We supply bench training equipment to technical colleges and want to add a five-axis teaching robot arm with a two-finger gripper. Students will program it, watch it work and drive it into its limits.

1. Volume is 300 arms a year. Aim for a works cost of €1,400 each, with no more than €5,000 spent on tooling.
2. Reach is at least 540 mm from the waist axis to the fingertips, with a payload of 1 kg at full reach.
3. Travel is at least 300° at the waist, 160° at shoulder and elbow, 240° at wrist pitch and 320° at roll.
4. Speed is 60°/s at waist and roll, and 45°/s at the other three axes.
5. The gripper takes parts from thin sheet up to 30 mm, holds a dry 1 kg steel block, and keeps its grip while the hand rolls.
6. Position feedback on all five axes is 0.3° or finer. Each axis finds its own start position after switching on.
7. Students must be able to follow every drive by eye, from motor to joint.
8. It runs from our existing controller: 12 V, 15 A in total, six ports. A port serves one motor, one two-channel encoder and one switch through a 2 x 5 ribbon plug. It gives up to 2 A steadily and 3 A for a second, and can be set lower.
9. It bolts to our benches by four M6 threads, 72 by 170 mm apart, reached from above. Its base stays within 140 by 210 mm.
10. One person carries it: 10 kg at most.
11. Wear in the drives is taken up with hand tools, without dismantling the arm.
12. The waist must not wind up its cables, whatever a student commands.
13. The maker is a small plate and turning shop. Its laser cuts no slot narrower than 0.7 of the plate's thickness, and two fitters do all the assembly.

The designer's answer:

**What the joints must lift**

The worst case is the arm held straight out with 1 kg in the fingers. I allow 1.0 kg for the upper arm, 0.6 kg for the forearm and 1.2 kg for the hand with its two small motors.

The first question is where the elbow and pitch motors go. A gearmotor of the right size weighs 0.53 kg. Suppose I put one at the elbow and one at the wrist, at the shortest reach allowed: two 200 mm links and a 140 mm hand. The shoulder then holds 12.8 N m for arm and load plus 3.1 N m for the two motors, 15.9 N m in all. The drive I have in mind gives 15.5 N m steadily. Even with somewhat lighter links, that layout leaves next to nothing for acceleration.

So the shoulder, elbow and pitch motors all ride on the body, and chains carry the motion out along the links. This has a second benefit. When only the shoulder moves, forearm and hand keep their angle to the bench, so the shoulder motor lifts the outer weight at the elbow's radius only. With links of 228.6 mm it needs 9.81 × (2.8 × 0.229 + 1.0 × 0.114) = 7.4 N m. The elbow motor needs 9.81 × (2.2 × 0.229 + 0.6 × 0.114) = 5.6 N m. Pitch needs 1.3 N m for the payload, plus whatever the hand is out of balance.

One gearmotor type serves waist, shoulder, elbow and pitch: 12 V, 2 A, 65.5:1, 2.1 N m. Buying one type in fours helps the cost. A 9-tooth pinion on a 72-tooth wheel gives 8:1. At 92 % a stage the shoulder gets 15.5 N m, the elbow 14.2 and pitch 13.1. The waist has 10 to 40 teeth and gets 7.7 N m. Pitch is far stronger than it needs to be, which is the price of the common motor.

**Chains that students can follow**

Toothed belts would run more quietly. But a closed belt on these cross shafts can only be changed by opening the link plates, and it loads the shafts with preload at rest. A chain is laid on from the side and closed with a link, and its motion is easy to see. I use 6.35 mm chain, and 4.76 mm at the gripper.

The link length of 228.6 mm is 36 pitches. A 1:1 loop on two 34-tooth sprockets needs 106 links. I fit 108, and a roller presses the slack inward. The forearm's loop on 29 teeth needs 101, which is odd, so it gets 102 and a roller too. I allow 730 N in a chain. At a short peak of 3 A the forearm's loop would see 19.6 N m over a 29.4 mm pitch radius, or 670 N, and that counts on 8 % lost at each stage. With no losses it would see 25.2 / 0.0294 = 857 N, so the pitch port is held to 2 A even at its peak, which makes it 571 N at most. That leaves the elbow's loop as the most heavily loaded, with 21.3 / 0.0344 = 619 N at the peak. With no losses it would see 733 N, the limit itself, and the 8 % is only an estimate: the pull has to be measured, driving and braking, or the elbow's port set below 3 A, before release.

The elbow motor turns a free wheel on the shoulder shaft. Its chain runs to a lever on the elbow shaft, which pushes a bar across the forearm. Pitch goes by a second free wheel and an idler at the elbow. The shoulder's own wheel drives the upper arm through a 6 mm pin at 63.5 mm radius.

Pinion pull is 2.1 / 0.0093 = 226 N, or 339 N at the peak. The pitch pinion sits 28 mm from its motor's face, so an unsupported 6.35 mm shaft would see about 250 MPa even at 2 A. Each large motor's screws therefore also clamp a bearer with a bronze bush close behind the pinion. For pitch the bearer is 14 mm thick, which brings the stress down to about 86 MPa.

**A frame from plate and bar**

Castings would use up the tooling money, so the frame is laser-cut 6061 plate, anodised, with reamed bores and drilled holes made in jigs. The link plates are 5 mm, which just holds the 4.8 mm body of a flanged bush. They are diamonds with large windows, so the chains show. Body and base walls are 6 mm. Foot, deck and body floor are 8 mm, which leaves 2 mm of metal on either side of the M4 threads in their edges. Spacers and hubs are turned aluminium, and joint shafts are ground stainless steel. The plate sprockets' teeth, rim and bore are milled in one set-up on laser-cut blanks, so they run true to each other.

The joints turn at up to 10 rpm, the gripper's crank at 17 and the arm motors' shafts at 40 to 60 with one joint moving, so 25 oil-soaked bronze bushes do the work of ball bearings at less cost. A shim of one size on each shaft end leaves 0.4 mm of end play, so the fitters need not select shims.

**The waist and its cables**

The waist motor stands inside the base, shaft down. The 15.9 mm shaft runs in bushes about 154 mm apart. With the arm straight out, and ignoring the motors behind the axis, the tilting moment is about 14.4 N m, or 94 N at each bush, with the chain's pull on top. The upper bush's flange carries the weight, and a collar prevents lifting.

The stop should cost little swing, so a 4 mm pin in the deck meets one under the body's floor, both 57.3 mm from the axis. They touch at 176° each way. The ribbons have a loop on the bench for that swing.

**A grip that survives rolling**

A gripper motor on the rolling palm would drag its cable round. I keep it on the hand and send a push rod through the hollow roll spindle. A crank moves the rod, and a crosshead swivels on the rod's end and works two parallelogram fingers through toggles. Shut, the crank gives 1.07 / 0.00418 = 256 N in the rod. The rod moves 10.6 mm per radian of finger swing, so each finger presses with 256 × 10.6 / (2 × 47) = 29 N. I take off a quarter for friction. With rubber at 0.5, two pads hold 22 N against the block's 9.8 N.

Roll uses a 165:1 motor and a 14 to 56 gear pair and gets 2.2 N m. The gripper motor slides in the 6 mm face plate to tension its chain. The roll motor slides in the hand's floor, which is as thick. In round holes its gears could not be adjusted for wear; in slots the pinion can be set 0.25 mm closer to the gear, as far as the tooth tips have room, and that takes up 2 × 0.25 × tan 20° = 0.18 mm of play. The laser's limit makes the screw slots 4.2 mm wide for M3, so washers go under the heads.

**Counting, homing and wiring**

Each motor's rear shaft carries a disc with six counts a turn. The waist is the coarsest arm axis: 360 / (6 × 65.5 × 4) = 0.23°. Shoulder, elbow and pitch resolve 0.11°. Five roller switches mark home, and the gripper finds its ends by stalling at 0.35 A. One board and one ten-way ribbon serve each motor. Ribbons are tied behind their plugs, to a gearhead or, for roll, to the hand's spacer.

**Putting it together**

Bushes and dowels are pressed first, except the fingers' pins, which go in as the fingers are built. Each motor gets its disc, board and leads on the bench. The hand is built round the fingers, the forearm round the hand and the upper arm round the forearm. The two links are stacked up from their far plates. The near body side closes last. Chains are closed as each link is finished, and the body's three at the end. Screws in everything that turns get medium threadlocker.

For wear, the large motors slide 5 mm outward, which takes up at least 1.4 % of chain length. The rollers sit on eccentrics turned by a 4 mm bar.

**Check against the brief**

- Volume and tooling: no moulds or dies, but a jig for most pieces; not costed. The jigs have to be priced against the €5,000.
- Works cost: not costed. The common motor, plain bushes, bought pinions and flat plates serve it. Parts and labour must be added up against €1,400.
- Maker: the tightest slots, 4.2 mm in 6 mm plate, are just at the laser's 0.7, met. Whether two fitters can build 300 a year isn't shown; the hours per arm have to be worked out.
- Reach: met, 598 mm against 540.
- Payload of 1 kg: met by calculation at shoulder, elbow and pitch, with at least twice the torque needed before brakes, stops and guards are added. With all their 1.2 kg at the elbow, the shoulder would need 7.4 + 9.81 × 1.2 × 0.229 = 10.1 N m of its 15.5.
- Travel: met as laid out, at 352°, 180°, 185°, 270° and 360° against 300°, 160°, 160°, 240° and 320°. The fixed stops may take no more than 20° of it at the shoulder, 25° at the elbow and 30° at wrist pitch.
- Speed: to be tested. The shoulder, elbow and pitch motors must turn at 60 rpm under load with one joint moving, and the waist's and roll's at 40. When the joints before them turn the same way at full speed, the elbow's must reach 120 and pitch's 180, or the controller must slow the move.
- Gripper: shuts pad on pad and opens 34 mm against 30, met. Holding the block with the hand pointing down is met by calculation, with friction to be tested. With the hand level, a block whose centre lies well beyond the pads may turn in them; how far out it may lie has to be worked out from the pads' grip, and tested. Roll leaves the rod alone, met.
- Feedback: met in resolution, 0.23° at worst against 0.3°. The encoders sit on the motors and don't see play in gears and chains, which is to be measured.
- Homing: to be tested. Each axis has its switch, but a short cam doesn't tell which way home lies, so the controller must search both ways.
- Visible drives: met from each gearmotor's output shaft on; the gearheads themselves are closed, and the push rod is hidden where it passes through its spindle.
- Controller: met for the motors, but the brakes' feed is still open. All six motors at their peak draw 12.2 A, with pitch held to 2 A.
- Bench: bolt pattern met, 72 by 170 mm and open from above. The base is 124 by 188 mm over its screw heads, within 140 by 210, met.
- Mass: 8.8 kg of the 10 by estimate, met without the brakes, fixed stops and guards; to be weighed with them.
- Wear: met, for the chains by slots and eccentrics, and for the roll gears by their motor's slots. The loops along the links take up only about 0.9 %, after which a new chain is laid on. An offset link would carry about a fifth less than the chain, or 584 N, and the elbow's loop sees 21.3 / 0.0344 = 619 N at the peak.
- Waist stop: met at the motor's peak torque, where 11.6 / 0.0573 = 202 N bends a pin at no more than 202 × 3 / 6.3 = 96 MPa, little for hardened steel; a hit at full speed with the arm stretched out is to be tested.

Weak spots, of which I accept only the last:
- There are no brakes. Gear friction and the servo hold the arm, and whether it sinks with the power off must be tested. The shoulder, elbow, pitch and gripper motors must get brakes that grip when the power goes, so that neither arm nor block drops; their feed has to be worked out, within the 2.8 A that the motors leave with pitch held to 2 A, and so has the room behind the gripper's motor, which swings past the forearm's spacers.
- Shoulder, elbow and pitch have no hard stops. Driving them into their limits, as the students are to do, is therefore missed, and the controller must limit their travel. It can't do so before it has found home, so all three need fixed stops; their strength, and the chains' load in a hit, have to be worked out.
- The chains and the roll gears are open, so fingers can be pinched. Clear guards must cover the gears' mesh and the places where the chains run onto wheels and rollers; room at the joints and round the gears has to be worked out, and guards, brakes and stops together may weigh 1.2 kg.
- The throat between the fingertips is 12 mm deep when shut, so parts are held by the tips only.

The model that follows still lacks the brakes, the fixed stops and the guards. It can't be released for production until all three are put right.

design.py (build123d, millimetres) builds the pieces and their assembly, and ends with product, the parts list, where each made piece names the folder of its shop programs. Its other words: bodies: what moves as one, the first standing still; joins: how the copies of a body hold; joints: a tree, each at 0 in the pose drawn; stops: copies that meet at the end of a range; loops: pins that close a linkage; couples: gears, screws, belts and cables; followers: pushed along until they touch; cables: drawn only; order: each copy with the way it comes from, and how far; show: about six seconds of the product at work; stands: false if it is held, hung or bolted down; mounted: what a wall, door or bench holds; yearly: how many are made in a year; spec: the ratings, loads, sizes and flows of such a product; drives: what moves each axis; tools: tool points with their payload. Part 1 of 3:

FILE: design.py
import math
from collections import defaultdict, namedtuple
from functools import cache

from build123d import *


SHOULDER_HEIGHT = 260.4
LINK = 228.6
ROLL_OFFSET = 9.5  # the roll axis lies in front of the pitch axis
BASE_YAW, ARM_ANGLE, FOREARM_ANGLE, HAND_TILT, ROLL_ANGLE, FINGER_ANGLE = -30, 87.5, 175.5, 9, 18, 17
WAIST_SWING = 176  # each way from the base's front to the stop
ARM_LIMITS, ELBOW_LIMITS, PITCH_LIMITS = (35, 215), (-60, 125), (-135, 135)

# ---- Stock and fits
INCH = 25.4
DECK_T, WALL_T, PLATE_T, THIN_T = 8, 6, 5, 3
PLAY = 0.1  # along a shaft
RUN, SLIP = 0.04, 0.02  # off a shaft's diameter
TIGHT = 0.03  # of a pin, a rod or a bush in its hole
EDGE, LEAD_IN, CORNER = 0.3, 0.4, 1.5
PITCH = {2: 0.4, 3: 0.5, 4: 0.7, 5: 0.8}
CLEAR = {3: 3.4, 4: 4.5, 6: 6.6}
SINK = 6.8  # countersink for ISO 10642 M3

# ---- Bought units
Bush = namedtuple("Bush", "bore outside length flange collar")
JOINT_BUSH = Bush(*(INCH * size for size in (3 / 8, 1 / 2, 1 / 4, 11 / 16, 1 / 16)))  # stock inch size
WAIST_BUSH = Bush(*(INCH * size for size in (5 / 8, 3 / 4, 3 / 8, 1, 1 / 8)))  # stock inch size
MOTOR_BUSH = Bush(*(INCH * size for size in (0.251, 3 / 8, 1 / 4, 1 / 2, 1 / 16)))  # stock inch size
SHIM_T, SHIM_PLAY = 0.5, 0.06
SHIMS = {"Thrust shim": (16, 22), "Joint shim": (10, 16), "End shim": (7, 13), "Rod shim": (4, 8)}  # DIN 988
Chain = namedtuple("Chain", "pitch roller inner plate height width tooth")
COARSE = Chain(6.35, 3.3, 3.18, 0.76, 6, 7.9, 2.8)  # ANSI 25; it may carry 730 N, and a stalled elbow pulls 619
FINE = Chain(4.7625, 2.48, 2.38, 0.6, 4.3, 6.1, 2.2)  # ANSI 15
Motor = namedtuple("Motor", "box box_l can length offset shaft shaft_l flat_from boss ring holes screw rear_holes disc")
LARGE = Motor(50, 30, 40, 78, 12.5, 6.35, 39, 24, 12.7, 19, (45, 135, 225, 315), 4, range(60, 360, 90), 60)
SMALL = Motor(33, 26, 30, 74, 7, 5, 23, 5, 9, 12, (60, 180, 300), 3, range(30, 360, 60), 50)
FLAT = 0.5  # depth of a shaft's flat under a set screw
BOSS_H, FACE_THREAD = 3, 7
REAR_BOSS, REAR_SHAFT, REAR_SHAFT_L, REAR_RING, REAR_THREAD = 10, 4, 15, 11, 5
TAG_BACK, TAG_OUT, TAG_ANGLES = 5, 3, (20, -20)  # the motor's terminals
MOTOR_SLIDE, GRIP_SLIDE = (-1, 5), (-0.5, 2)  # of a motor in its slots, from where a new chain puts it; they take up 1.4 % of wear and more
ROLL_SLIDE = (-0.25, 0.75)  # of the roll motor, on the line from gear to pinion: inward as far as the tooth tips have room, outward for setting
BEARER_X, BEARER_W, BEARER_CORNER, PITCH_BEARER_T = (-31, 9), 37, 5, 14  # carries a large motor's shaft close behind its pinion
Pinion = namedtuple("Pinion", "chain teeth bore neck neck_l hub length screw")
ARM_PINION = Pinion(COARSE, 9, LARGE.shaft, 11, 4.5, 15, 12.5, 4)
WAIST_PINION = ARM_PINION._replace(teeth=10)
GRIP_PINION = Pinion(FINE, 9, SMALL.shaft, 8.5, 3.5, 12, 10.5, 3)
SWITCH_L, SWITCH_H, SWITCH_T, SWITCH_FOOT, SWITCH_HOLES = 19.8, 10.2, 6.4, 2.9, 9.5
LEVER_HINGE, LEVER_REACH, LEVER_RISE, LEVER_LIFT, LEVER_ROLLER, LEVER_W = (-8.6, 7.6), 16, 3.4, 12.5, 4.8, 3.6
LEVER_PRESSED, LEVER_STOP = 9, 10.5  # degrees from rest; it is set to trip at 7.5
SWITCH_TAGS, SWITCH_TAG_L = (-8, 0.8, 8), 6.4
SWITCH_FLOAT, NUT_W, NUT_T = 3.4, 5, 1.5  # its M2 screws move 0.7 each way in these holes, and 0.17 in its own, for a trip point that is sold to 0.8

# ---- Encoders; the board's x runs along the motor, from the disc
DISC_AT, DISC_T = 12, 1  # behind the motor
DISC_COUNTS, DISC_TRACKS, DISC_SLOT, DISC_HOLE, DISC_HOLE_RING = 6, (4, 9), 2.6, 4.5, 0.43  # tracks lie inside the rim
DISC_HUB, DISC_SEAT, DISC_HUB_L = 15, 8, 5
BOARD_GAP, BOARD_T, BOARD_W, BOARD_X, BOARD_HOLES = 8, 1.6, 30, (-48, 7), 20
BRACKET_W, BRACKET_TAIL = 30, 8
GUARD_PROUD, GUARD_W = 4, 40  # the gripper's bracket stands beyond its disc where the ribbons pass
BRACKET_X = WALL_T / 2 - DISC_AT - DISC_T / 2
SENSOR, SENSOR_SLOT = (11, 22, 20), (3, 13)
Connector = namedtuple("Connector", "header plug depth key pitch")
RIBBON_PLUG = Connector((8.9, 20.4, 9), (13, 17.3, 6), 6, 3.7, 2.54)  # 2 x 5 ways, IEC 60603-13
MOTOR_PLUG = Connector((11.5, 7.4, 6.1), (7.8, 5.7, 4.1), 5.5, 2, 2.5)  # two ways, JST XH
SWITCH_PLUG = Connector((7.6, 5.9, 4.8), (6.9, 4.6, 3.4), 4.5, 1.6, 2)  # two ways, JST PH
LEADS_X = -27  # the two small plugs go in at the board's long edges
RIBBON_WAYS, RIBBON_PITCH, LAYER, PLUG_SLOT = 10, 1.27, 1.6, 3
LEAD_D, SWITCH_LEAD_D, LEAD_BEND, SPARE_TURNS = 1.6, 1, 7, {"shoulder": 5, "pitch": 1, "elbow": 1, "waist": 1}
BUNDLE_Y, LOOP_X, LOOP_R, PLUGS_BACK, PLUGS_PITCH = -25, 500, 70, 310, 16  # the loop leaves 200 mm to spare at the waist's stops
WRIST_LANE, ELBOW_LANE = -27, -8  # the ribbons pass on the far side of the gripper's motor
STRAP_W, STRAP_T, STRAP_HEAD = 2.5, 0.8, (3.5, 3.2)
STRAP_AT = 52  # the tie round a gearhead, from the motor's rear

# ---- Widths, from the arm's middle plane
ARM_OUT = 51
ARM_IN = ARM_OUT - PLATE_T
JOINT_GAP = round(JOINT_BUSH.collar + PLAY, 1)
SET_GAP = JOINT_GAP + SHIM_T + PLAY  # leaves each joint 0.4 of end play, more than its plates and flanges stray
BODY_IN = ARM_OUT + SET_GAP
BODY_OUT = BODY_IN + WALL_T
FORE_OUT = ARM_IN - SET_GAP
FORE_IN = FORE_OUT - PLATE_T
HAND_OUT = 25
HAND_IN = HAND_OUT - PLATE_T

# ---- Joint hubs, shafts and spacers
HUB_D, HUB_FLANGE, HUB_SEAT, BOLT_RING, BOLT_ANGLES, DOWEL_ANGLE = 46, 4.7, 20, 19, (30, 150, 270), 90
WRIST_CLOCK = -120  # the wrist hub's dowel lies behind the forearm's plate
HUB_LONG = FORE_IN - SET_GAP - HAND_OUT - HUB_FLANGE
FAR_HUB = ARM_IN - JOINT_GAP - PLATE_T  # outer face of the elbow wheel's hub flange
SPIGOT, SPACER_D, TUBE_D, TUBE_BORE, END_THREAD = 7, 8, 14, 9.8, 13
ELBOW_TUBE_L = 2 * (HAND_IN - JOINT_GAP)
SHOULDER_TUBE_L = HAND_IN + FAR_HUB - HUB_FLANGE - HUB_LONG - 2 * JOINT_GAP

# ---- Sprockets and chains
WHEEL_TEETH, LINK_TEETH, WRIST_TEETH, WAIST_TEETH, GRIP_TEETH = 72, 34, 29, 40, 30
MAIN_LINKS, ARM_LINKS, FORE_LINKS, WAIST_LINKS, GRIP_LINKS = 86, 108, 102, 50, 46
SPOKES, SPOKE_W, WHEEL_RIM, WHEEL_BOSS, WINDOW_CORNER = 8, 6.5, 63, 25, 3
DRIVE_RADIUS, BUTTON_D, BUTTON_H, STANDOFF_D, STANDOFF_T = 63.5, 15, 7, 9, 1.6
SHOULDER_BUTTON = 270  # on its wheel
ELBOW_BUTTON = 225  # it never passes under the arm's plate
DRIVE_PIN_D, DRIVE_HEAD_T = 6, 2
KIDNEY_RING, KIDNEY_W, KIDNEY_SPAN = 16.5, 6, 55
ROLLER_BORE, ROLLER_PLAY, ROLLER_W, ROLLER_GROOVE = 25, 0.15, 11.6, 8.6
THROW = 6.5  # takes up 0.9 % of wear, and from end to end more than one pitch; a worn chain is still replaced, not shortened, as an offset link would be too weak at the elbow
Roller = namedtuple("Roller", "rim barrel wall")
ARM_ROLLER, FORE_ROLLER = Roller(47, 43, 1.5), Roller(39, 35, 0)
ECCENTRIC_D, ECCENTRIC_FLANGE, TOMMY_D, TOMMY_DEPTH = 30, 6, 4, 7  # it is turned by a 4 mm bar; the gripper's board swings past its flange
CLIP_GROOVE, CLIP_SLOT, CLIP_T, CLIP_LAND = 23.9, 1.3, 1.2, 1.5  # DIN 471 25 x 1.2

# ---- Body, from the shoulder axis
BODY_FRONT, BODY_REAR, BODY_TOP, BODY_DROP = -22, 182, 23, 95
BODY_WINDOW, BODY_WINDOW_EDGE, BODY_WINDOW_CORNER = (21, 77), 9, 6
FLOOR_REAR, FLOOR_SCREWS = 90, (0, 80)
FLOOR_DOWELS = (-12, 68)
TIE_AT = (170, -8)
TIE_HOLES = ((55, -77), (70, -57), (92, -40))
MOTOR_SEATS = {"upper": (-5, 240), "lower": (-28, 111)}  # bearing of the shaft from the shoulder, and from the gearhead's middle
BODY_SWITCH = -47  # the shoulder's on the near side, the elbow's on the far side
BLOCK, BLOCK_SCREWS, BLOCK_SETS = (30, 44, 24), (18, 32), (7, 17)

# ---- Base; its y runs to the rear
BASE_W, BASE_FRONT, BASE_REAR = 116, -48, 104
BASE_IN = BASE_W / 2 - WALL_T
BASE_H = SHOULDER_HEIGHT - BODY_DROP - WAIST_BUSH.collar - SHIM_T
BASE_SCREWS, SHELF_SCREWS, SHELF_FRONT, SHELF_TOP = (-36, 28, 92), (52, 92), 27, 48
FOOT_LIP, BENCH_X = 18, 36
BENCH_HOLES = [(x, y) for x in (-BENCH_X, BENCH_X) for y in (BASE_FRONT - FOOT_LIP / 2, BASE_REAR + FOOT_LIP / 2)]  # for M6 bolts, open from above
STOP_PROUD = 3  # a pin in the deck and one under the body's floor end the waist's swing
STOP_ANGLE = 42  # the deck's pin from the base's front, and the floor's from the body's rear
WAIST_CHAIN_Z, WAIST_HUB, WAIST_FLANGE, WAIST_HUB_TOP, WAIST_SETS = 29, 26, 48, 68, (52, 62)
WAIST_BACK = WAIST_CHAIN_Z - COARSE.tooth / 2 + PLATE_T
WAIST_CAM_Z = SHELF_TOP - WALL_T - (SWITCH_T + THIN_T) / 2
WAIST_CAM, PITCH_CAM, LOBE, LOBE_R = 35, 24.8, 3, 8  # base radii, and the lobes' lift and radius
WAIST_SWITCH, WAIST_BOARD = 48, 30
COLLAR_D, COLLAR_H, COLLAR_FLAT = 28, 8, 7
COLLAR_Z = BASE_H - DECK_T - 2 * PLAY - COLLAR_H
WAIST_SHAFT_FOOT = 1
WAIST_SHAFT_TOP = SHOULDER_HEIGHT - BODY_DROP + DECK_T + BLOCK[2]
FLAT_L = 20

# ---- Link plates
LINK_END, LINK_BELLY, LINK_BELLY_R, CHORD, SPACER_AT = 11, 25.4, 20, 9, 19.5
ARM_WINDOWS = ((28, 58.5), (68.5, 110.8), (117.8, 161.6), (168.6, 195))
FORE_WINDOWS = ((46, 55), (67, 110.8), (117.8, 163), (170, 203))
LINK_WINDOW_CORNER = 2.5
LEVER_AT, LEVER_HEAD, LEVER_END, LEVER_BAR_D, LEVER_SLOT = 61, 24, 10, 10, 1  # the elbow's lever, and the bar of the forearm that it pushes

# ---- Hand: u to the rear and v up, from the pitch axis
FACE_U, FACE_TOP, FLOOR_V, HAND_REAR = -34, 76, -65, 48  # inner faces of face plate and floor
HAND_FRONT, HAND_BOTTOM = FACE_U - WALL_T, FLOOR_V - WALL_T
HAND_OUTLINE = ((HAND_FRONT, HAND_BOTTOM), (HAND_REAR, HAND_BOTTOM), (HAND_REAR, -42), (24, -20), (24, 15), (-20, 15), (FACE_U, 34), (HAND_FRONT, 34))
HAND_WINDOWS = (((-30, -62), (-6, -62), (-6, -27), (-30, -27)), ((5, -62), (40, -62), (40, -46), (19, -27), (5, -27)))
FACE_RAIL, FACE_WINDOWS = 6, ((-52, -28), (6, 38))
FACE_NOTCH, HAND_FLOOR_DOWELS = 17, (-32, 34)  # the notch opens the roll switch's screws to a key
FACE_SCREWS, HAND_FLOOR_SCREWS, HAND_SPACER, HAND_SPACER_D = (-58, 2, 28), (-22, 44), (44, -46), 6
GRIP_MOTOR_V, GRIP_CHAIN_U, GRIP_HUB, GRIP_HUB_L = 57, -47, 16, 10
GRIP_STOP, GRIP_STOP_ANGLE, STOP_PLAY, STOP_OVERRUN = 15, -45, 0.25, 15  # a pin in the face plate runs in a slot of the sprocket and ends the opening
ROLL_MOTOR_CLOCK = 60
MODULE, GEAR_TEETH, PINION_TEETH, SHIFT, BACKLASH, GEAR_T, GEAR_V, PINION_HUB, PINION_HUB_L = 1, 56, 14, 0.35, 0.08, 6, -80, 12, 7.5
HOUSING_D, HOUSING_FLANGE, HOUSING_SCREWS, HOUSING_H, HOUSING_FOOT = 16, 28, 22, 14, -WALL_T - 0.5  # of the roll spindle, and of the crank
SPINDLE_FLANGE, SPINDLE_FLAT, SPINDLE_SEAT, SPINDLE_LAND, SPINDLE_SCREWS = 24, 9, 8, 3, 17
Clip = namedtuple("Clip", "groove outside thickness")
SPINDLE_CLIP, ROD_CLIP, CLIP_PLAY = Clip(8, 16, 1), Clip(3.2, 7, 0.6), 0.05  # DIN 6799
CRANK_D, CRANK_THROW, CRANK_T, CRANK_SEAT, CRANK_PIN_D, CRANK_PIN_L = 20, 6.5, 4.5, 6, 6, 7.5
CRANK_SHUT = 140  # from upright; the crank nears its dead centre as the jaws shut
ROD_D, ROD_SEAT, ROD_SEAT_L, ROD_NECK, ROD_PLAY, ROD_LAND = 6, 5, 7, 4, 0.2, 1
YOKE_W, YOKE_T, YOKE_TOP, YOKE_FOOT, YOKE_SLOT = 25, 7, 7, 11, (14, CRANK_PIN_D + PLAY)  # from the slot's middle

# ---- Fingers: w the way they open, t across it
PALM_W, FINGER_W, FINGER_GAP = 40, 28.6, 0.2
PIVOTS, FINGER_LINK, FINGER_MID, FINGER_LINK_W = (7, 16), 47, 21, 7
TOGGLE, TOGGLE_PIN = 15.5, 9
CROSSHEAD, CROSSHEAD_T, FORK_ROOT, FORK_PLAY = (25, 16), PLATE_T, 4.5, 0.6
PIN_D, LOAD_PIN_D, PIN_L, PIN_PLAY = 3, 4, 40, 0.05
DOWELS = {"Finger pin": (PIN_D, PIN_L), "Middle pin": (LOAD_PIN_D, PIN_L), "Toggle pin": (PIN_D, CROSSHEAD[1]), "Frame dowel": (PIN_D, 10), "Hub dowel": (LOAD_PIN_D, 14), "Stop dowel": (LOAD_PIN_D, 10)}  # hardened, DIN 6325
DOWEL_IN, DOWEL_HOLE = 5.5, 6.5  # how deep a dowel sits in a plate, and its hole in an edge
FINGER_OPEN, PAD_T, PAD_CORNER, TIP_OUT = 21.5, 1.5, 1, 20
PALM_V = GEAR_V - GEAR_T
PIVOT_V = PALM_V - DECK_T / 2


# ================================================================ geometry that follows from the sizes
def polar(r, angle):
    return Vector(r * math.cos(math.radians(angle)), r * math.sin(math.radians(angle)))


def bearing(v):
    return math.degrees(math.atan2(v.Y, v.X))


def solve(f, low, high):
    """Where f passes through zero."""
    for _ in range(50):
        middle = (low + high) / 2
        low, high = (middle, high) if f(middle) * f(low) > 0 else (low, middle)
    return low


def pitch_radius(chain, teeth):
    return chain.pitch / 2 / math.sin(math.pi / teeth)


def tip_radius(chain, teeth):
    return round(pitch_radius(chain, teeth) + (chain.pitch * (1 - 1.6 / teeth) - chain.roller) / 2 + 0.2, 1)


def rim_radius(chain, teeth):
    """Outside this a sprocket is as thin as its teeth, to clear the chain's plates."""
    return round(pitch_radius(chain, teeth) - chain.height / 2 - 1.2, 1)


def tooth_gap(chain, teeth):
    """The gap on +x, after ISO 606: where the seat ends, where the flank ends, and the radii of seat and flank."""
    seat, flank, half = 0.505 * chain.roller + 0.06, 0.12 * chain.roller * (teeth + 2), 65 - 45 / teeth
    middle, tip = Vector(pitch_radius(chain, teeth), 0), tip_radius(chain, teeth)
    centre = middle + polar(seat + flank, 180 - half)
    turn = math.degrees(math.acos((centre.length**2 + tip**2 - flank**2) / (2 * centre.length * tip)))
    return middle + polar(seat, 180 - half), polar(tip, bearing(centre) - turn), seat, flank


class Loop:
    """A closed chain, counter-clockwise round wheels (middle, teeth); an idler (middle, -radius) presses it in from outside."""

    def __init__(self, chain, wheels):
        self.chain, self.middles = chain, [Vector(c) for c, _ in wheels]
        self.radii = [pitch_radius(chain, n) if n > 0 else n - chain.height / 2 for _, n in wheels]
        self.steps = [2 * math.degrees(math.asin(chain.pitch / 2 / r)) for r in self.radii]
        self.leaves, self.runs = [], []
        for k, (c, r) in enumerate(zip(self.middles, self.radii)):
            span, rise = self.middles[(k + 1) % len(wheels)] - c, r - self.radii[(k + 1) % len(wheels)]
            self.leaves.append(bearing(span) - math.degrees(math.acos(rise / span.length)))
            self.runs.append(math.sqrt(span.length**2 - rise**2) / chain.pitch)
        self.wraps = [(math.copysign(1, s) * (self.leaves[k] - self.leaves[k - 1])) % 360 / abs(s) for k, s in enumerate(self.steps)]
        self.links, self.start = sum(self.wraps) + sum(self.runs), 0

    def before(self, k):
        return sum(self.wraps[:k]) + sum(self.runs[:k])

    def seated(self, k, angle):
        """Lays the chain so that a pin sits at this angle on wheel k."""
        self.start = (self.before(k) + (angle - self.leaves[k - 1]) % 360 / self.steps[k]) % 1
        return self

    def gap(self, k, near=0):
        """The angle, nearest to the one asked, at which wheel k has a gap."""
        angle = self.leaves[k - 1] + (self.start - self.before(k)) * self.steps[k]
        return angle + round((near - angle) / self.steps[k]) * self.steps[k]

    def pin(self, s):
        s = (s + self.start) % self.links
        for k, (c, r) in enumerate(zip(self.middles, self.radii)):
            if s <= self.wraps[k]:
                return c + polar(r, self.leaves[k - 1] + s * self.steps[k])
            s -= self.wraps[k]
            if s <= self.runs[k]:
                return c + polar(r, self.leaves[k]) + polar(s * self.chain.pitch, self.leaves[k] + 90)
            s -= self.runs[k]


def centres(chain, wheel, pinion, links):
    return solve(lambda c: Loop(chain, [((0, 0), wheel), ((c, 0), pinion)]).links - links, pitch_radius(chain, wheel), 200)


def link_loop(chain, teeth, roller, side, angle):
    """The 1:1 loop along a link, with its roller on the spacer at that side and the eccentric at that angle."""
    wheels = [((0, 0), teeth), ((LINK, 0), teeth)]
    wheels.insert(2 if side > 0 else 1, (Vector(LINK / 2, side * SPACER_AT) + polar(THROW, angle), -roller.barrel / 2))
    return Loop(chain, wheels)


def roller_at(turn):
    """The middle of a switch's roller, with the lever pressed so far."""
    return Vector(LEVER_HINGE) + Vector(LEVER_REACH, LEVER_RISE).rotate(Axis.Z, LEVER_LIFT - turn)


def switch_distance(lobe):
    """From a cam's axis to the switch's screws, so that this lobe trips it short of its stop."""
    pressed = roller_at(LEVER_PRESSED)
    return round(pressed.Y + math.sqrt((lobe + LEVER_ROLLER / 2) ** 2 - pressed.X**2), 1)


def switch_seat(lobe, angle):
    return Pos(polar(switch_distance(lobe), angle)) * Rot(0, 0, angle + 90)


def crosshead_v(angle):
    """How high the crosshead stands with the finger links spread so far."""
    mid = Vector(PIVOTS[1], PIVOT_V) + polar(FINGER_MID, angle - 90)
    return mid.Y - math.sqrt(TOGGLE**2 - (mid.X - TOGGLE_PIN) ** 2)


def crank_angle(angle):
    """The crank's angle from upright for that spread."""
    return math.degrees(math.acos((polar(CRANK_THROW, CRANK_SHUT).X + crosshead_v(angle) - crosshead_v(0)) / CRANK_THROW))


MAIN_CENTRES = centres(COARSE, WHEEL_TEETH, ARM_PINION.teeth, MAIN_LINKS)
WAIST_CENTRES = centres(COARSE, WAIST_TEETH, WAIST_PINION.teeth, WAIST_LINKS)
GRIP_CENTRES = centres(FINE, GRIP_TEETH, GRIP_PINION.teeth, GRIP_LINKS)
ARM_ECCENTRIC = solve(lambda a: link_loop(COARSE, LINK_TEETH, ARM_ROLLER, 1, a).links - ARM_LINKS, -90, 90)
FORE_ECCENTRIC = solve(lambda a: link_loop(COARSE, WRIST_TEETH, FORE_ROLLER, -1, a).links - FORE_LINKS, 90, 270)
FAR_ECCENTRIC = 180 - ARM_ECCENTRIC  # thrown the other way, so that the two rollers' moments on their spacer cancel
BODY_MOTORS = {seat: Pos(polar(MAIN_CENTRES, way)) * Rot(0, 0, clock) for seat, (way, clock) in MOTOR_SEATS.items()}
WAIST_MOTOR = Pos(0, WAIST_CENTRES) * Rot(0, 0, 90)
GRIP_SHAFT_V = GRIP_MOTOR_V - SMALL.offset
GRIP_MOTOR = Pos(0, GRIP_SHAFT_V) * Rot(0, 0, -90)
CRANK_V = GRIP_SHAFT_V - GRIP_CENTRES
ROLL_SIDE = polar(SMALL.offset, ROLL_MOTOR_CLOCK).Y
ROLL_PINION = Vector(math.sqrt((MODULE * (GEAR_TEETH + PINION_TEETH) / 2) ** 2 - ROLL_SIDE**2), -ROLL_SIDE)  # from the roll axis
ROLL_MOTOR = Pos(ROLL_PINION) * Rot(0, 0, -ROLL_MOTOR_CLOCK)
SWITCH_SEATS = {
    "waist": switch_seat(WAIST_CAM + LOBE, WAIST_SWITCH),
    "shoulder": switch_seat(DRIVE_RADIUS + BUTTON_D / 2, BODY_SWITCH),
    "elbow": switch_seat(DRIVE_RADIUS + BUTTON_D / 2, BODY_SWITCH),
    "pitch": switch_seat(PITCH_CAM + LOBE, 0),
    "roll": switch_seat(SPINDLE_FLANGE / 2, 180),
}
ROLL_FLAT = bearing((SWITCH_SEATS["roll"] * Pos(roller_at(0))).position) + ROLL_ANGLE  # the switch drops into this flat at home
YOKE_V = CRANK_V + polar(CRANK_THROW, crank_angle(FINGER_ANGLE)).X
ROD_L = YOKE_V - YOKE_FOOT - crosshead_v(FINGER_ANGLE) - CROSSHEAD_T / 2 - SHIM_T
GROOVE_V = FLOOR_V + HOUSING_H + JOINT_GAP + SHIM_T
FLANGE_V = FLOOR_V + HOUSING_FOOT - JOINT_GAP
CRANK_JOURNAL, CRANK_U = FACE_U + HOUSING_FOOT - JOINT_GAP, FACE_U + HOUSING_H + JOINT_GAP
WAIST_STOP = LOAD_PIN_D / 2 / math.cos(math.radians(WAIST_SWING / 2))  # the radius at which the two pins meet at the swing's ends
DECK_STOP_AT, FLOOR_STOP_AT = polar(WAIST_STOP, STOP_ANGLE - 90), polar(WAIST_STOP, STOP_ANGLE)


# ================================================================ features that many pieces share
X, Y, Z = Vector(1, 0, 0), Vector(0, 1, 0), Vector(0, 0, 1)
UP = (Align.CENTER, Align.CENTER, Align.MIN)
Bore = namedtuple("Bore", "kind d at along depth through mouth")


def holes(kind, d, spots, top, mouth=None):
    """Drilled, reamed or tapped holes down through a plate that lies between z = 0 and top."""
    mouth = mouth or (d + 2 * LEAD_IN if kind == "ream" else 0)
    return [Bore(kind, d, Vector(*tuple(p)[:2], top), -Z, top, True, mouth) for p in spots]


def dowel_holes(d, spots, top, pressed=False):
    """A dowel is pressed into one piece and slips into the next."""
    return holes("ream", d - TIGHT if pressed else d + PIN_PLAY, spots, top, d + 2 * EDGE)


def edge_dowels(xs, half, t):
    """Blind holes for pressed dowels in both edges of a plate that lies between y = -half and half."""
    return [Bore("ream", PIN_D - TIGHT, Vector(x, side * half, t / 2), Y * -side, DOWEL_HOLE, False, PIN_D + 2 * EDGE) for x in xs for side in (-1, 1)]


def edge_taps(d, xs, ys, t, depth):
    """Blind threads in both edges of a plate that lies between the two xs."""
    return [Bore("tap", d, Vector(x, y, t / 2), way, depth, False, 0) for x, way in zip(xs, (X, -X)) for y in ys]


def set_tap(d, outside, inside, z, angle=0):
    """A thread for a set screw, from a hub's outside into its bore."""
    return Bore("tap", d, polar(outside, angle) + Z * z, -polar(1, angle), outside - inside + d / 4, True, 0)


def tap_drill(bore):
    """Diameter and full depth of the hole under a thread."""
    return bore.d - PITCH[bore.d], bore.depth + 3 * PITCH[bore.d]


def cut(bores):
    """Sinks these holes into the piece that is being built."""
    for b in bores:
        with Locations(Plane(b.at, z_dir=b.along)):
            Cylinder(b.d / 2, b.depth, align=UP, mode=Mode.SUBTRACT)
            if not b.through:
                core, depth = tap_drill(b) if b.kind == "tap" else (b.d, b.depth)
                Cylinder(core / 2, depth, align=UP, mode=Mode.SUBTRACT)
                with Locations((0, 0, depth)):
                    Cone(core / 2, 0, 0.3 * core, align=UP, mode=Mode.SUBTRACT)
            if b.mouth:
                Cone(b.mouth / 2, b.d / 2, (b.mouth - b.d) / 2, align=UP, mode=Mode.SUBTRACT)


def ring(radius, angles=BOLT_ANGLES):
    return [polar(radius, a) for a in angles]


def face_holes(motor, seat=Pos()):
    """Where a gearmotor's face screws lie; its shaft stands at the seat's origin."""
    return [(seat * Pos(p - X * motor.offset)).position for p in ring(motor.ring, motor.holes)]


def switch_holes(name, top):
    return holes("drill", SWITCH_FLOAT, [(SWITCH_SEATS[name] * Pos(p)).position for p in SWITCH_SPOTS], top)


SWITCH_SPOTS = ring(SWITCH_HOLES / 2, (0, 180))
Turned = namedtuple("Turned", "start steps bore")  # steps: (diameter, the z at which it ends); bore: 0 if solid


def outer_profile(shape):
    """(r, z) along the outside, with the ends and the outer corners chamfered; grooves for clips stay sharp."""
    points, z = [], shape.start
    sizes = [0, *(d for d, _ in shape.steps), 0]
    for k, (d, end) in enumerate(shape.steps, 1):
        r, thin = d / 2, end - z < 3
        first = sizes[k - 1] < d - 1.5 * (k > 1) and not thin and not (k > 2 and sizes[k - 2] == d)
        last = sizes[k + 1] < d - 1.5 * (k < len(shape.steps)) and not thin and not (k < len(shape.steps) - 1 and sizes[k + 2] == d)
        points += [(r - EDGE, z), (r, z + EDGE)] if first or k == 1 else [(r, z)]
        points += [(r, end - EDGE), (r - EDGE, end)] if last or k == len(shape.steps) else [(r, end)]
        z = end
    return points


def section(shape):
    """Half the section of a turned piece, to revolve about z."""
    r, low, high = shape.bore / 2, shape.start, shape.steps[-1][1]
    inside = [(r + EDGE, high), (r, high - EDGE), (r, low + EDGE), (r + EDGE, low)] if r else [(0, high), (0, low)]
    with BuildSketch(Plane.XZ) as half:
        Polygon(*outer_profile(shape), *inside, align=None)
    return half.sketch


def end_taps(d, shape, depth=END_THREAD):
    return [Bore("tap", d, Z * shape.start, Z, depth, False, d + 2 * EDGE), Bore("tap", d, Z * shape.steps[-1][1], -Z, depth, False, d + 2 * EDGE)]


def sprocket_outline(chain, teeth):
    end, tip, seat, flank = tooth_gap(chain, teeth)
    across, step = (lambda p: Vector(p.X, -p.Y)), 360 / teeth
    with BuildLine() as pitch:
        RadiusArc(across(tip), across(end), -flank)
        RadiusArc(across(end), end, seat)
        RadiusArc(end, tip, -flank)
        RadiusArc(tip, across(tip).rotate(Axis.Z, step), -tip.length)
    return Face(Wire([e.rotate(Axis.Z, k * step) for k in range(teeth) for e in pitch.edges()]))


def gear_outline(teeth, shift):
    """Involute teeth at 20 degrees, one of them on +x."""
    r, slope = MODULE * teeth / 2, math.radians(20)
    base, root, tip = r * math.cos(slope), r + MODULE * (shift - 1.25), r + MODULE * (shift + 1)
    involute = lambda a: math.tan(a) - a
    half = (MODULE * (math.pi / 2 + 2 * shift * math.tan(slope)) - BACKLASH) / (2 * r) + involute(slope)
    flank = lambda at, side: polar(at, side * math.degrees(half - involute(math.acos(min(base / at, 1)))))
    radii = [root + (tip - root) * f for f in (0, 0.25, 0.5, 0.75, 1)]
    with BuildLine() as pitch:
        Spline([flank(at, -1) for at in radii])
        RadiusArc(flank(tip, -1), flank(tip, 1), -tip)
        Spline([flank(at, 1) for at in radii[::-1]])
        RadiusArc(flank(root, 1), flank(root, -1).rotate(Axis.Z, 360 / teeth), -root)
    return Face(Wire([e.rotate(Axis.Z, k * 360 / teeth) for k in range(teeth) for e in pitch.edges()]))


def plate(outline, t, bores=()):
    """A flat piece: its outline raised from z = 0, with its holes."""
    with BuildPart() as piece:
        extrude(outline, amount=t, dir=Z)
        cut(bores)
    return piece.part


def turned(shape, bores=(), flats=()):
    """A round piece about z, with its holes and its flats (distance from the axis, angle, from z, to z)."""
    with BuildPart() as piece:
        revolve(section(shape), Axis.Z)
        for distance, angle, low, high in flats:
            with Locations(Pos(polar(distance, angle) + Z * low) * Rot(0, 0, angle)):
                Box(10, 40, high - low, align=(Align.MIN, Align.CENTER, Align.MIN), mode=Mode.SUBTRACT)
        cut(bores)
    return piece.part


def sprocket(chain, teeth, bores, windows=None):
    """A plate sprocket; its teeth are flush with z = 0, and its rim is thinned from the other face."""
    with BuildPart() as piece:
        Cylinder(rim_radius(chain, teeth), PLATE_T, align=UP)
        if windows:
            extrude(windows, amount=PLATE_T, mode=Mode.SUBTRACT)
        cut(bores)
        with BuildSketch():
            add(sprocket_outline(chain, teeth))
            Circle(rim_radius(chain, teeth), mode=Mode.SUBTRACT)
        extrude(amount=chain.tooth)
    return piece.part


def panel(x0, x1, y0, y1, corner=0):
    with BuildSketch() as outline:
        with Locations((x0, y0)):
            Rectangle(x1 - x0, y1 - y0, align=Align.MIN)
        if corner:
            fillet(outline.vertices(), corner)
    return outline.sketch


def slots(spots, width, slide, angle):
    """Slots in which these spots can slide so far back and on."""
    with BuildSketch() as cuts:
        with Locations([p + polar(sum(slide) / 2, angle) for p in spots]):
            SlotCenterToCenter(slide[1] - slide[0], width, rotation=angle)
    return cuts.sketch


def motor_slots(seat, angle):
    """Slots for a large gearmotor's boss and face screws; the two screws beside the boss share its window."""
    spots, (back, on) = sorted(face_holes(LARGE, seat), key=lambda p: (p - seat.position).length), (polar(s, angle) for s in MOTOR_SLIDE)
    with BuildSketch() as cuts:
        Polygon(spots[0] + back, spots[0] + on, spots[1] + on, spots[1] + back, align=None)
        offset(amount=CLEAR[LARGE.screw] / 2)
        add(slots([seat.position], LARGE.boss + 0.3, MOTOR_SLIDE, angle))
        add(slots(spots[2:], CLEAR[LARGE.screw], MOTOR_SLIDE, angle))
    return cuts.sketch


def cam_outline(radius):
    """A home cam, with its lobe on +x."""
    with BuildSketch() as outline:
        Circle(radius)
        with Locations((radius + LOBE - LOBE_R, 0)):
            Circle(LOBE_R)
        fillet([v for v in outline.vertices() if abs(v.Y) > 1], LOBE)
    return outline.sketch


# ================================================================ base
BASE_SIDE_SPOTS = [(y, z) for y in BASE_SCREWS for z in (DECK_T / 2, BASE_H - DECK_T / 2)] + [(y, SHELF_TOP - WALL_T / 2) for y in SHELF_SCREWS]
BASE_SIDE_HOLES = holes("drill", CLEAR[4], BASE_SIDE_SPOTS, WALL_T)
BASE_PLATE_HOLES = holes("ream", WAIST_BUSH.outside, [(0, 0)], DECK_T) + edge_taps(4, (-BASE_IN, BASE_IN), BASE_SCREWS, DECK_T, 8)
DECK_HOLES = BASE_PLATE_HOLES + dowel_holes(LOAD_PIN_D, [DECK_STOP_AT], DECK_T, pressed=True)
FOOT_HOLES = BASE_PLATE_HOLES + holes("drill", CLEAR[6], BENCH_HOLES, DECK_T)
SHELF_HOLES = edge_taps(4, (-BASE_IN, BASE_IN), SHELF_SCREWS, WALL_T, 8) + switch_holes("waist", WALL_T)
WAIST_SHAFT = Turned(WAIST_SHAFT_FOOT, [(WAIST_BUSH.bore - RUN, WAIST_SHAFT_TOP)], 0)
WAIST_FLAT = WAIST_BUSH.bore / 2 - FLAT
WAIST_FLATS = [(WAIST_FLAT, 180, z - length / 2, z + length / 2) for z, length in ((sum(WAIST_SETS) / 2, FLAT_L), (COLLAR_Z + COLLAR_H / 2, COLLAR_FLAT), (WAIST_SHAFT_TOP - BLOCK[2] / 2, FLAT_L))]
WAIST_HUB_SHAPE = Turned(WAIST_BACK - PLATE_T, [(WAIST_HUB - SLIP, WAIST_BACK), (WAIST_FLANGE, WAIST_CAM_Z), (WAIST_HUB - SLIP, WAIST_HUB_TOP)], WAIST_BUSH.bore)
WAIST_HUB_HOLES = [Bore("drill", CLEAR[4], p + Z * WAIST_CAM_Z, -Z, WAIST_CAM_Z - WAIST_BACK, True, 0) for p in ring(BOLT_RING)] + [set_tap(5, WAIST_HUB / 2, WAIST_BUSH.bore / 2, z, 180) for z in WAIST_SETS]
WAIST_SPROCKET_HOLES = holes("ream", WAIST_HUB, [(0, 0)], PLATE_T) + holes("tap", 4, ring(BOLT_RING), PLATE_T)
WAIST_LOBE = bearing((SWITCH_SEATS["waist"] * Pos(roller_at(LEVER_PRESSED))).position) - 90  # home faces the base's front
WAIST_CAM_HOLES = holes("drill", CLEAR[4], ring(BOLT_RING, [a - WAIST_LOBE for a in BOLT_ANGLES]), THIN_T)
COLLAR = Turned(0, [(COLLAR_D, COLLAR_H)], WAIST_BUSH.bore)
COLLAR_HOLES = [set_tap(4, COLLAR_D / 2, WAIST_BUSH.bore / 2, COLLAR_H / 2, 180)]


def base_side_outline():
    return panel(BASE_FRONT, BASE_REAR, 0, BASE_H, CORNER)


def make_base_side():
    return plate(base_side_outline(), WALL_T, BASE_SIDE_HOLES)


def foot_outline():
    return panel(-BASE_IN, BASE_IN, BASE_FRONT - FOOT_LIP, BASE_REAR + FOOT_LIP, WINDOW_CORNER)


def make_base_foot():
    return plate(foot_outline(), DECK_T, FOOT_HOLES)


def deck_outline():
    return panel(-BASE_IN, BASE_IN, BASE_FRONT, BASE_REAR)


def make_base_deck():
    return plate(deck_outline(), DECK_T, DECK_HOLES)


def shelf_outline():
    with BuildSketch() as outline:
        add(panel(-BASE_IN, BASE_IN, SHELF_FRONT, BASE_REAR))
        add(motor_slots(WAIST_MOTOR, 90), mode=Mode.SUBTRACT)
    return outline.sketch


def make_motor_shelf():
    return plate(shelf_outline(), WALL_T, SHELF_HOLES)


def make_waist_shaft():
    return turned(WAIST_SHAFT, flats=WAIST_FLATS)


def make_waist_hub():
    return turned(WAIST_HUB_SHAPE, WAIST_HUB_HOLES)


def make_waist_sprocket():
    return sprocket(COARSE, WAIST_TEETH, WAIST_SPROCKET_HOLES)


def waist_cam_outline():
    with BuildSketch() as outline:
        add(cam_outline(WAIST_CAM))
        Circle(WAIST_HUB / 2 + PLAY, mode=Mode.SUBTRACT)
    return outline.sketch


def make_waist_cam():
    return plate(waist_cam_outline(), THIN_T, WAIST_CAM_HOLES)


def make_waist_collar():
    return turned(COLLAR, COLLAR_HOLES)


# ================================================================ body
BLOCK_SPOTS = [(i * BLOCK_SCREWS[0] / 2, j * BLOCK_SCREWS[1] / 2) for i in (-1, 1) for j in (-1, 1)]
BLOCK_HOLES = holes("ream", WAIST_BUSH.bore, [(0, 0)], BLOCK[2]) + holes("drill", CLEAR[4], BLOCK_SPOTS, BLOCK[2])
BLOCK_SET_HOLES = [set_tap(5, BLOCK[0] / 2, WAIST_BUSH.bore / 2, z, 180) for z in BLOCK_SETS]
FLOOR_HOLES = holes("ream", WAIST_BUSH.bore, [(0, 0)], DECK_T) + holes("tap", 4, BLOCK_SPOTS, DECK_T)
FLOOR_HOLES += [Bore("tap", 4, Vector(x, side * BODY_IN, DECK_T / 2), Y * -side, 8, False, 0) for x in FLOOR_SCREWS for side in (-1, 1)]
FLOOR_PINS = edge_dowels(FLOOR_DOWELS, BODY_IN, DECK_T)
FLOOR_HOLES += FLOOR_PINS + dowel_holes(LOAD_PIN_D, [FLOOR_STOP_AT], DECK_T, pressed=True)
BODY_SIDE_SPOTS = [(x, DECK_T / 2 - BODY_DROP) for x in FLOOR_SCREWS] + [TIE_AT]
BODY_SIDE_HOLES = holes("ream", SPIGOT, [(0, 0)], WALL_T) + holes("drill", CLEAR[4], BODY_SIDE_SPOTS, WALL_T) + holes("drill", CLEAR[3], TIE_HOLES, WALL_T) + switch_holes("shoulder", WALL_T)
BODY_SIDE_HOLES += dowel_holes(PIN_D, [(x, DECK_T / 2 - BODY_DROP) for x in FLOOR_DOWELS], WALL_T)


def cross_shaft(d, half, wall, shim=SHIM_T):
    """A fixed shaft between two plates, with a spigot in each; its shoulders clamp the end shims."""
    end = half + wall - EDGE
    return Turned(-end, [(SPIGOT - SLIP, shim - half), (d, half - shim), (SPIGOT - SLIP, end)], 0)


SHOULDER_SHAFT, ELBOW_SHAFT, WRIST_SHAFT = (cross_shaft(JOINT_BUSH.bore - RUN, half, wall) for half, wall in ((BODY_IN, WALL_T), (ARM_IN, PLATE_T), (FORE_IN, PLATE_T)))
TIE_BAR = Turned(-BODY_IN, [(SPACER_D, BODY_IN)], 0)


def floor_outline():
    return panel(BODY_FRONT, FLOOR_REAR, -BODY_IN, BODY_IN)


def make_body_floor():
    return plate(floor_outline(), DECK_T, FLOOR_HOLES)


def make_waist_block():
    with BuildPart() as block:
        Box(*BLOCK, align=UP)
        cut(BLOCK_HOLES + BLOCK_SET_HOLES)
    return block.part


def body_side_outline():
    inner, outer = BODY_WINDOW
    with BuildSketch() as window:
        Circle(outer)
        add(panel(-BODY_WINDOW_EDGE, outer + 1, -outer - 1, BODY_WINDOW_EDGE), mode=Mode.INTERSECT)
        Circle(inner, mode=Mode.SUBTRACT)
        fillet([v for v in window.vertices() if abs(v.Y) > 1], BODY_WINDOW_CORNER)
    with BuildSketch() as outline:
        add(panel(BODY_FRONT, BODY_REAR, -BODY_DROP, BODY_TOP, CORNER))
        add(window.sketch, mode=Mode.SUBTRACT)
        for seat in BODY_MOTORS.values():
            add(motor_slots(seat, 0), mode=Mode.SUBTRACT)
    return outline.sketch


def make_body_side():
    return plate(body_side_outline(), WALL_T, BODY_SIDE_HOLES)


def bearer_outline():
    return panel(*BEARER_X, -BEARER_W / 2, BEARER_W / 2, BEARER_CORNER)


def bearer_holes(t):
    return holes("ream", MOTOR_BUSH.outside, [(0, 0)], t) + holes("drill", CLEAR[LARGE.screw], face_holes(LARGE), t)


def make_motor_bearer():
    return plate(bearer_outline(), PLATE_T, bearer_holes(PLATE_T))


def make_pitch_bearer():
    return plate(bearer_outline(), PITCH_BEARER_T, bearer_holes(PITCH_BEARER_T))


def nut_plate_outline():
    with BuildSketch() as outline:
        SlotCenterToCenter(SWITCH_HOLES, NUT_W)
    return outline.sketch


NUT_PLATE_HOLES = holes("tap", 2, SWITCH_SPOTS, NUT_T)


def make_nut_plate():
    return plate(nut_plate_outline(), NUT_T, NUT_PLATE_HOLES)


def make_tie_bar():
    return turned(TIE_BAR, end_taps(4, TIE_BAR))


def make_shoulder_shaft():
    return turned(SHOULDER_SHAFT, end_taps(4, SHOULDER_SHAFT))


# ================================================================ wheels, hubs and tensioners
SHOULDER_WHEEL_HOLES = holes("ream", JOINT_BUSH.outside, [(0, 0)], PLATE_T) + dowel_holes(DRIVE_PIN_D, [(DRIVE_RADIUS, 0)], PLATE_T, pressed=True) + holes("tap", 3, [polar(DRIVE_RADIUS, SHOULDER_BUTTON)], PLATE_T)
DRIVE_PIN = Turned(-DRIVE_HEAD_T, [(STANDOFF_D, 0), (DRIVE_PIN_D, 2 * PLATE_T + STANDOFF_T - EDGE)], 0)
DRIVE_PIN_HOLES = [Bore("tap", 4, Z * DRIVE_PIN.steps[-1][1], -Z, DRIVE_PIN.steps[-1][1] + DRIVE_HEAD_T, True, 4 + 2 * EDGE)]
HUB_DOWEL = polar(BOLT_RING, DOWEL_ANGLE)


def hub_seat(clock=0):
    """A plate on a joint hub is centred by its bore, and the hub's dowel carries the torque."""
    return holes("ream", HUB_SEAT, [(0, 0)], PLATE_T) + dowel_holes(LOAD_PIN_D, [HUB_DOWEL.rotate(Axis.Z, clock)], PLATE_T)


FREE_WHEEL_HOLES = hub_seat() + holes("drill", CLEAR[3], ring(BOLT_RING), PLATE_T, SINK) + holes("tap", 3, [polar(DRIVE_RADIUS, ELBOW_BUTTON)], PLATE_T)
LINK_SPROCKET_HOLES = hub_seat() + holes("tap", 3, ring(BOLT_RING), PLATE_T)
WRIST_SPROCKET_HOLES = hub_seat() + holes("drill", CLEAR[3], ring(BOLT_RING), PLATE_T)
JOINT_HUB = Turned(-PLATE_T, [(HUB_SEAT - SLIP, 0), (HUB_D, HUB_FLANGE), (HUB_SEAT - SLIP, HUB_FLANGE + HUB_LONG)], JOINT_BUSH.outside)
JOINT_HUB_HOLES = holes("drill", CLEAR[3], ring(BOLT_RING), HUB_FLANGE) + dowel_holes(LOAD_PIN_D, [HUB_DOWEL], HUB_FLANGE, pressed=True)
SHOULDER_TUBE, ELBOW_TUBE = (Turned(0, [(TUBE_D, length)], TUBE_BORE) for length in (SHOULDER_TUBE_L, ELBOW_TUBE_L))
BUTTON = Turned(0, [(STANDOFF_D, STANDOFF_T), (BUTTON_D, BUTTON_H)], 0)
BUTTON_HOLES = holes("drill", CLEAR[3], [(0, 0)], BUTTON_H, SINK)
CLIP_Z = ROLLER_W + 2 * PLAY
ECCENTRIC = Turned(-ECCENTRIC_FLANGE, [(ECCENTRIC_D, 0), (ROLLER_BORE - ROLLER_PLAY, CLIP_Z), (CLIP_GROOVE, CLIP_Z + CLIP_SLOT), (ROLLER_BORE - ROLLER_PLAY, CLIP_Z + CLIP_SLOT + CLIP_LAND)], 0)
ECCENTRIC_HOLES = [Bore("ream", SPACER_D, Vector(-THROW, 0, -ECCENTRIC_FLANGE), Z, ECCENTRIC.steps[-1][1] + ECCENTRIC_FLANGE, True, SPACER_D + 2 * LEAD_IN), set_tap(4, ECCENTRIC_D / 2, SPACER_D / 2 - THROW, -ECCENTRIC_FLANGE / 2)]
ECCENTRIC_HOLES += [Bore("drill", TOMMY_D, Vector(0, side * ECCENTRIC_D / 2, -ECCENTRIC_FLANGE / 2), Y * -side, TOMMY_DEPTH, False, 0) for side in (-1, 1)]


def roller_shape(roller):
    groove_end = ROLLER_W - roller.wall
    return Turned(0, [(roller.rim, groove_end - ROLLER_GROOVE), (roller.barrel, groove_end)] + [(roller.rim, ROLLER_W)] * (roller.wall > 0), ROLLER_BORE)


def spoke_windows():
    with BuildSketch() as windows:
        Circle(WHEEL_RIM)
        Circle(WHEEL_BOSS, mode=Mode.SUBTRACT)
        with PolarLocations(0, SPOKES):
            Rectangle(WHEEL_RIM + 1, SPOKE_W, align=(Align.MIN, Align.CENTER), mode=Mode.SUBTRACT)
        fillet(windows.vertices(), WINDOW_CORNER)
    return windows.sketch


def make_shoulder_wheel():
    return sprocket(COARSE, WHEEL_TEETH, SHOULDER_WHEEL_HOLES, spoke_windows())


def make_free_wheel():
    return sprocket(COARSE, WHEEL_TEETH, FREE_WHEEL_HOLES, spoke_windows())


def make_link_sprocket():
    return sprocket(COARSE, LINK_TEETH, LINK_SPROCKET_HOLES)


def kidney_windows():
    with BuildSketch() as windows:
        for angle in (DOWEL_ANGLE + 120, DOWEL_ANGLE + 240):
            SlotArc(Edge.make_circle(KIDNEY_RING, start_angle=angle - KIDNEY_SPAN / 2, end_angle=angle + KIDNEY_SPAN / 2), KIDNEY_W)
    return windows.sketch


def make_wrist_sprocket():
    return sprocket(COARSE, WRIST_TEETH, WRIST_SPROCKET_HOLES, kidney_windows())


def make_joint_hub():
    return turned(JOINT_HUB, JOINT_HUB_HOLES)


def make_shoulder_tube():
    return turned(SHOULDER_TUBE)


def make_elbow_tube():
    return turned(ELBOW_TUBE)


def standoff_outline():
    with BuildSketch() as outline:
        Circle(STANDOFF_D / 2)
        Circle(DRIVE_PIN_D / 2 + PLAY, mode=Mode.SUBTRACT)
    return outline.sketch


def make_wheel_standoff():
    return plate(standoff_outline(), STANDOFF_T)


def make_drive_pin():
    return turned(DRIVE_PIN, DRIVE_PIN_HOLES)


def make_cam_button():
    return turned(BUTTON, BUTTON_HOLES)


def make_eccentric():
    return turned(ECCENTRIC, ECCENTRIC_HOLES)


def make_arm_roller():
    return turned(roller_shape(ARM_ROLLER))


def make_forearm_roller():
    return turned(roller_shape(FORE_ROLLER))


# ================================================================ upper arm and forearm
SPACER_SPOTS = [(LINK / 2, side * SPACER_AT) for side in (-1, 1)]
LINK_BORES = holes("ream", JOINT_BUSH.outside, [(0, 0)], PLATE_T) + holes("ream", SPIGOT, [(LINK, 0)], PLATE_T)
ARM_PLATE_HOLES = LINK_BORES + holes("drill", CLEAR[4], SPACER_SPOTS, PLATE_T) + dowel_holes(DRIVE_PIN_D, [(DRIVE_RADIUS, 0)], PLATE_T)
FORE_PLATE_HOLES = LINK_BORES + holes("drill", CLEAR[4], SPACER_SPOTS, PLATE_T) + holes("ream", SPIGOT, [(LEVER_AT, 0)], PLATE_T) + switch_holes("pitch", PLATE_T)
ARM_SPACER, FORE_SPACER = (Turned(-half, [(SPACER_D - RUN, half)], 0) for half in (ARM_IN, FORE_IN))
LEVER_BAR = cross_shaft(LEVER_BAR_D, FORE_IN, PLATE_T, shim=0)
LEVER_CLOCK = -30  # of its hub on the forearm
ELBOW_LEVER_HOLES = hub_seat(-LEVER_CLOCK) + holes("drill", CLEAR[3], ring(BOLT_RING, [a - LEVER_CLOCK for a in BOLT_ANGLES]), PLATE_T)
PITCH_CAM_HOLES = holes("drill", CLEAR[3], ring(BOLT_RING), THIN_T, SINK)

def taper(length, first, last):
    """Two circles on the x axis and their tangents."""
    touch = math.degrees(math.acos((first - last) / length))
    end = Vector(length, 0)
    with BuildSketch() as outline:
        Circle(first)
        with Locations(end):
            Circle(last)
        Polygon(polar(first, -touch), end + polar(last, -touch), end + polar(last, touch), polar(first, touch), align=None)
    return outline.sketch


def link_outline(windows):
    """A diamond truss: round ends, two chords, and ribs between the windows."""
    slope = math.degrees(math.atan2(LINK_BELLY, LINK / 2) - math.asin(LINK_END / math.hypot(LINK_BELLY, LINK / 2)))
    touch = polar(LINK_END, 90 + slope)
    with BuildSketch() as outline:
        with BuildLine():
            for side in (-1, 1):
                FilletPolyline((touch.X, side * touch.Y), (LINK / 2, side * LINK_BELLY), (LINK - touch.X, side * touch.Y), radius=LINK_BELLY_R)
            ThreePointArc(touch, (-LINK_END, 0), (touch.X, -touch.Y))
            ThreePointArc((LINK - touch.X, touch.Y), (LINK + LINK_END, 0), (LINK - touch.X, -touch.Y))
        make_face()
        half = lambda u: LINK_BELLY - CHORD - abs(u - LINK / 2) * math.tan(math.radians(slope))
        for a, b in windows:
            with BuildSketch(mode=Mode.SUBTRACT) as window:
                Polygon((a, -half(a)), (b, -half(b)), (b, half(b)), (a, half(a)), align=None)
                fillet(window.vertices(), LINK_WINDOW_CORNER)
    return outline.sketch


def arm_plate_outline():
    return link_outline(ARM_WINDOWS)


def make_arm_plate():
    return plate(arm_plate_outline(), PLATE_T, ARM_PLATE_HOLES)


def forearm_plate_outline():
    return link_outline(FORE_WINDOWS)


def make_forearm_plate():
    return plate(forearm_plate_outline(), PLATE_T, FORE_PLATE_HOLES)


def make_arm_spacer():
    return turned(ARM_SPACER, end_taps(4, ARM_SPACER))


def make_forearm_spacer():
    return turned(FORE_SPACER, end_taps(4, FORE_SPACER))


def make_lever_bar():
    return turned(LEVER_BAR, end_taps(4, LEVER_BAR))


def make_elbow_shaft():
    return turned(ELBOW_SHAFT, end_taps(4, ELBOW_SHAFT))


def make_wrist_shaft():
    return turned(WRIST_SHAFT, end_taps(4, WRIST_SHAFT))


def elbow_lever_outline():
    return taper(LEVER_AT, LEVER_HEAD, LEVER_END)


def lever_slot():
    """It fits the drawn bar across the lever and leaves it free along it."""
    with BuildSketch() as slot:
        with Locations((LEVER_AT, 0)):
            SlotCenterToCenter(LEVER_SLOT, LEVER_BAR_D + SLIP)
    return slot.sketch


def make_elbow_lever():
    with BuildPart() as lever:
        extrude(elbow_lever_outline(), amount=PLATE_T, dir=Z)
        extrude(lever_slot(), amount=PLATE_T, mode=Mode.SUBTRACT)
        cut(ELBOW_LEVER_HOLES)
    return lever.part


def pitch_cam_outline():
    with BuildSketch() as outline:
        add(cam_outline(PITCH_CAM))
        Circle(HUB_SEAT / 2 + PLAY, mode=Mode.SUBTRACT)
    return outline.sketch


def make_pitch_cam():
    return plate(pitch_cam_outline(), THIN_T, PITCH_CAM_HOLES)


# ================================================================ hand
HAND_SIDE_SPOTS = [(FACE_U - WALL_T / 2, v) for v in FACE_SCREWS] + [(u, FLOOR_V - WALL_T / 2) for u in HAND_FLOOR_SCREWS] + [HAND_SPACER]
HAND_SIDE_HOLES = hub_seat(WRIST_CLOCK) + holes("tap", 3, ring(BOLT_RING), PLATE_T) + holes("drill", CLEAR[3], HAND_SIDE_SPOTS, PLATE_T)
HAND_SIDE_HOLES += dowel_holes(PIN_D, [(u, FLOOR_V - WALL_T / 2) for u in HAND_FLOOR_DOWELS], PLATE_T)
HOUSING_SPOTS = ring(HOUSING_SCREWS / 2, (0, 180))
GRIP_STOP_AT = Vector(0, CRANK_V) + polar(GRIP_STOP, GRIP_STOP_ANGLE)
FACE_HOLES = holes("ream", HOUSING_D, [(0, CRANK_V)], WALL_T) + holes("tap", 3, [p + Y * CRANK_V for p in HOUSING_SPOTS], WALL_T) + dowel_holes(LOAD_PIN_D, [GRIP_STOP_AT], WALL_T, pressed=True)
FACE_HOLES += edge_taps(3, (-HAND_IN, HAND_IN), FACE_SCREWS, WALL_T, 7)
HAND_FLOOR_HOLES = holes("ream", HOUSING_D, [(0, 0)], WALL_T) + holes("tap", 3, [p.rotate(Axis.Z, 90) for p in HOUSING_SPOTS], WALL_T) + switch_holes("roll", WALL_T)
HAND_FLOOR_PINS = edge_dowels([u + ROLL_OFFSET for u in HAND_FLOOR_DOWELS], HAND_IN, WALL_T)
HAND_FLOOR_HOLES += HAND_FLOOR_PINS + [Bore("tap", 3, Vector(u + ROLL_OFFSET, side * HAND_IN, WALL_T / 2), Y * -side, 7, False, 0) for u in HAND_FLOOR_SCREWS for side in (-1, 1)]
HAND_SPACER_SHAPE = Turned(-HAND_IN, [(HAND_SPACER_D, HAND_IN)], 0)
HOUSING = Turned(HOUSING_FOOT, [(HOUSING_D - RUN, 0), (HOUSING_FLANGE, THIN_T), (HOUSING_D, HOUSING_H)], JOINT_BUSH.outside)  # it slips into its plate, so nothing but the bush's own press acts on the bore
HOUSING_HOLES = holes("drill", CLEAR[3], HOUSING_SPOTS, THIN_T)
SPINDLE = Turned(PALM_V - DECK_T + 1, [(SPINDLE_SEAT - SLIP, GEAR_V), (SPINDLE_FLANGE, FLANGE_V), (JOINT_BUSH.bore - RUN, GROOVE_V), (SPINDLE_CLIP.groove, GROOVE_V + SPINDLE_CLIP.thickness + CLIP_PLAY), (JOINT_BUSH.bore - RUN, GROOVE_V + SPINDLE_LAND)], ROD_D)
SPINDLE_SPOTS = ring(SPINDLE_SCREWS / 2, (0, 180))
SPINDLE_HOLES = [Bore("tap", 3, p + Z * GEAR_V, Z, FLANGE_V - GEAR_V, True, 0) for p in SPINDLE_SPOTS]
SPINDLE_FLATS = [(SPINDLE_FLAT, ROLL_FLAT, GEAR_V, FLANGE_V)]
GEAR = Turned(0, [(MODULE * (GEAR_TEETH + 2 - 2 * SHIFT), GEAR_T)], SPINDLE_SEAT)
GEAR_HOLES = holes("drill", CLEAR[3], SPINDLE_SPOTS, GEAR_T)
PINION = Turned(0, [(MODULE * (PINION_TEETH + 2 + 2 * SHIFT), GEAR_T), (PINION_HUB, GEAR_T + PINION_HUB_L)], SMALL.shaft)
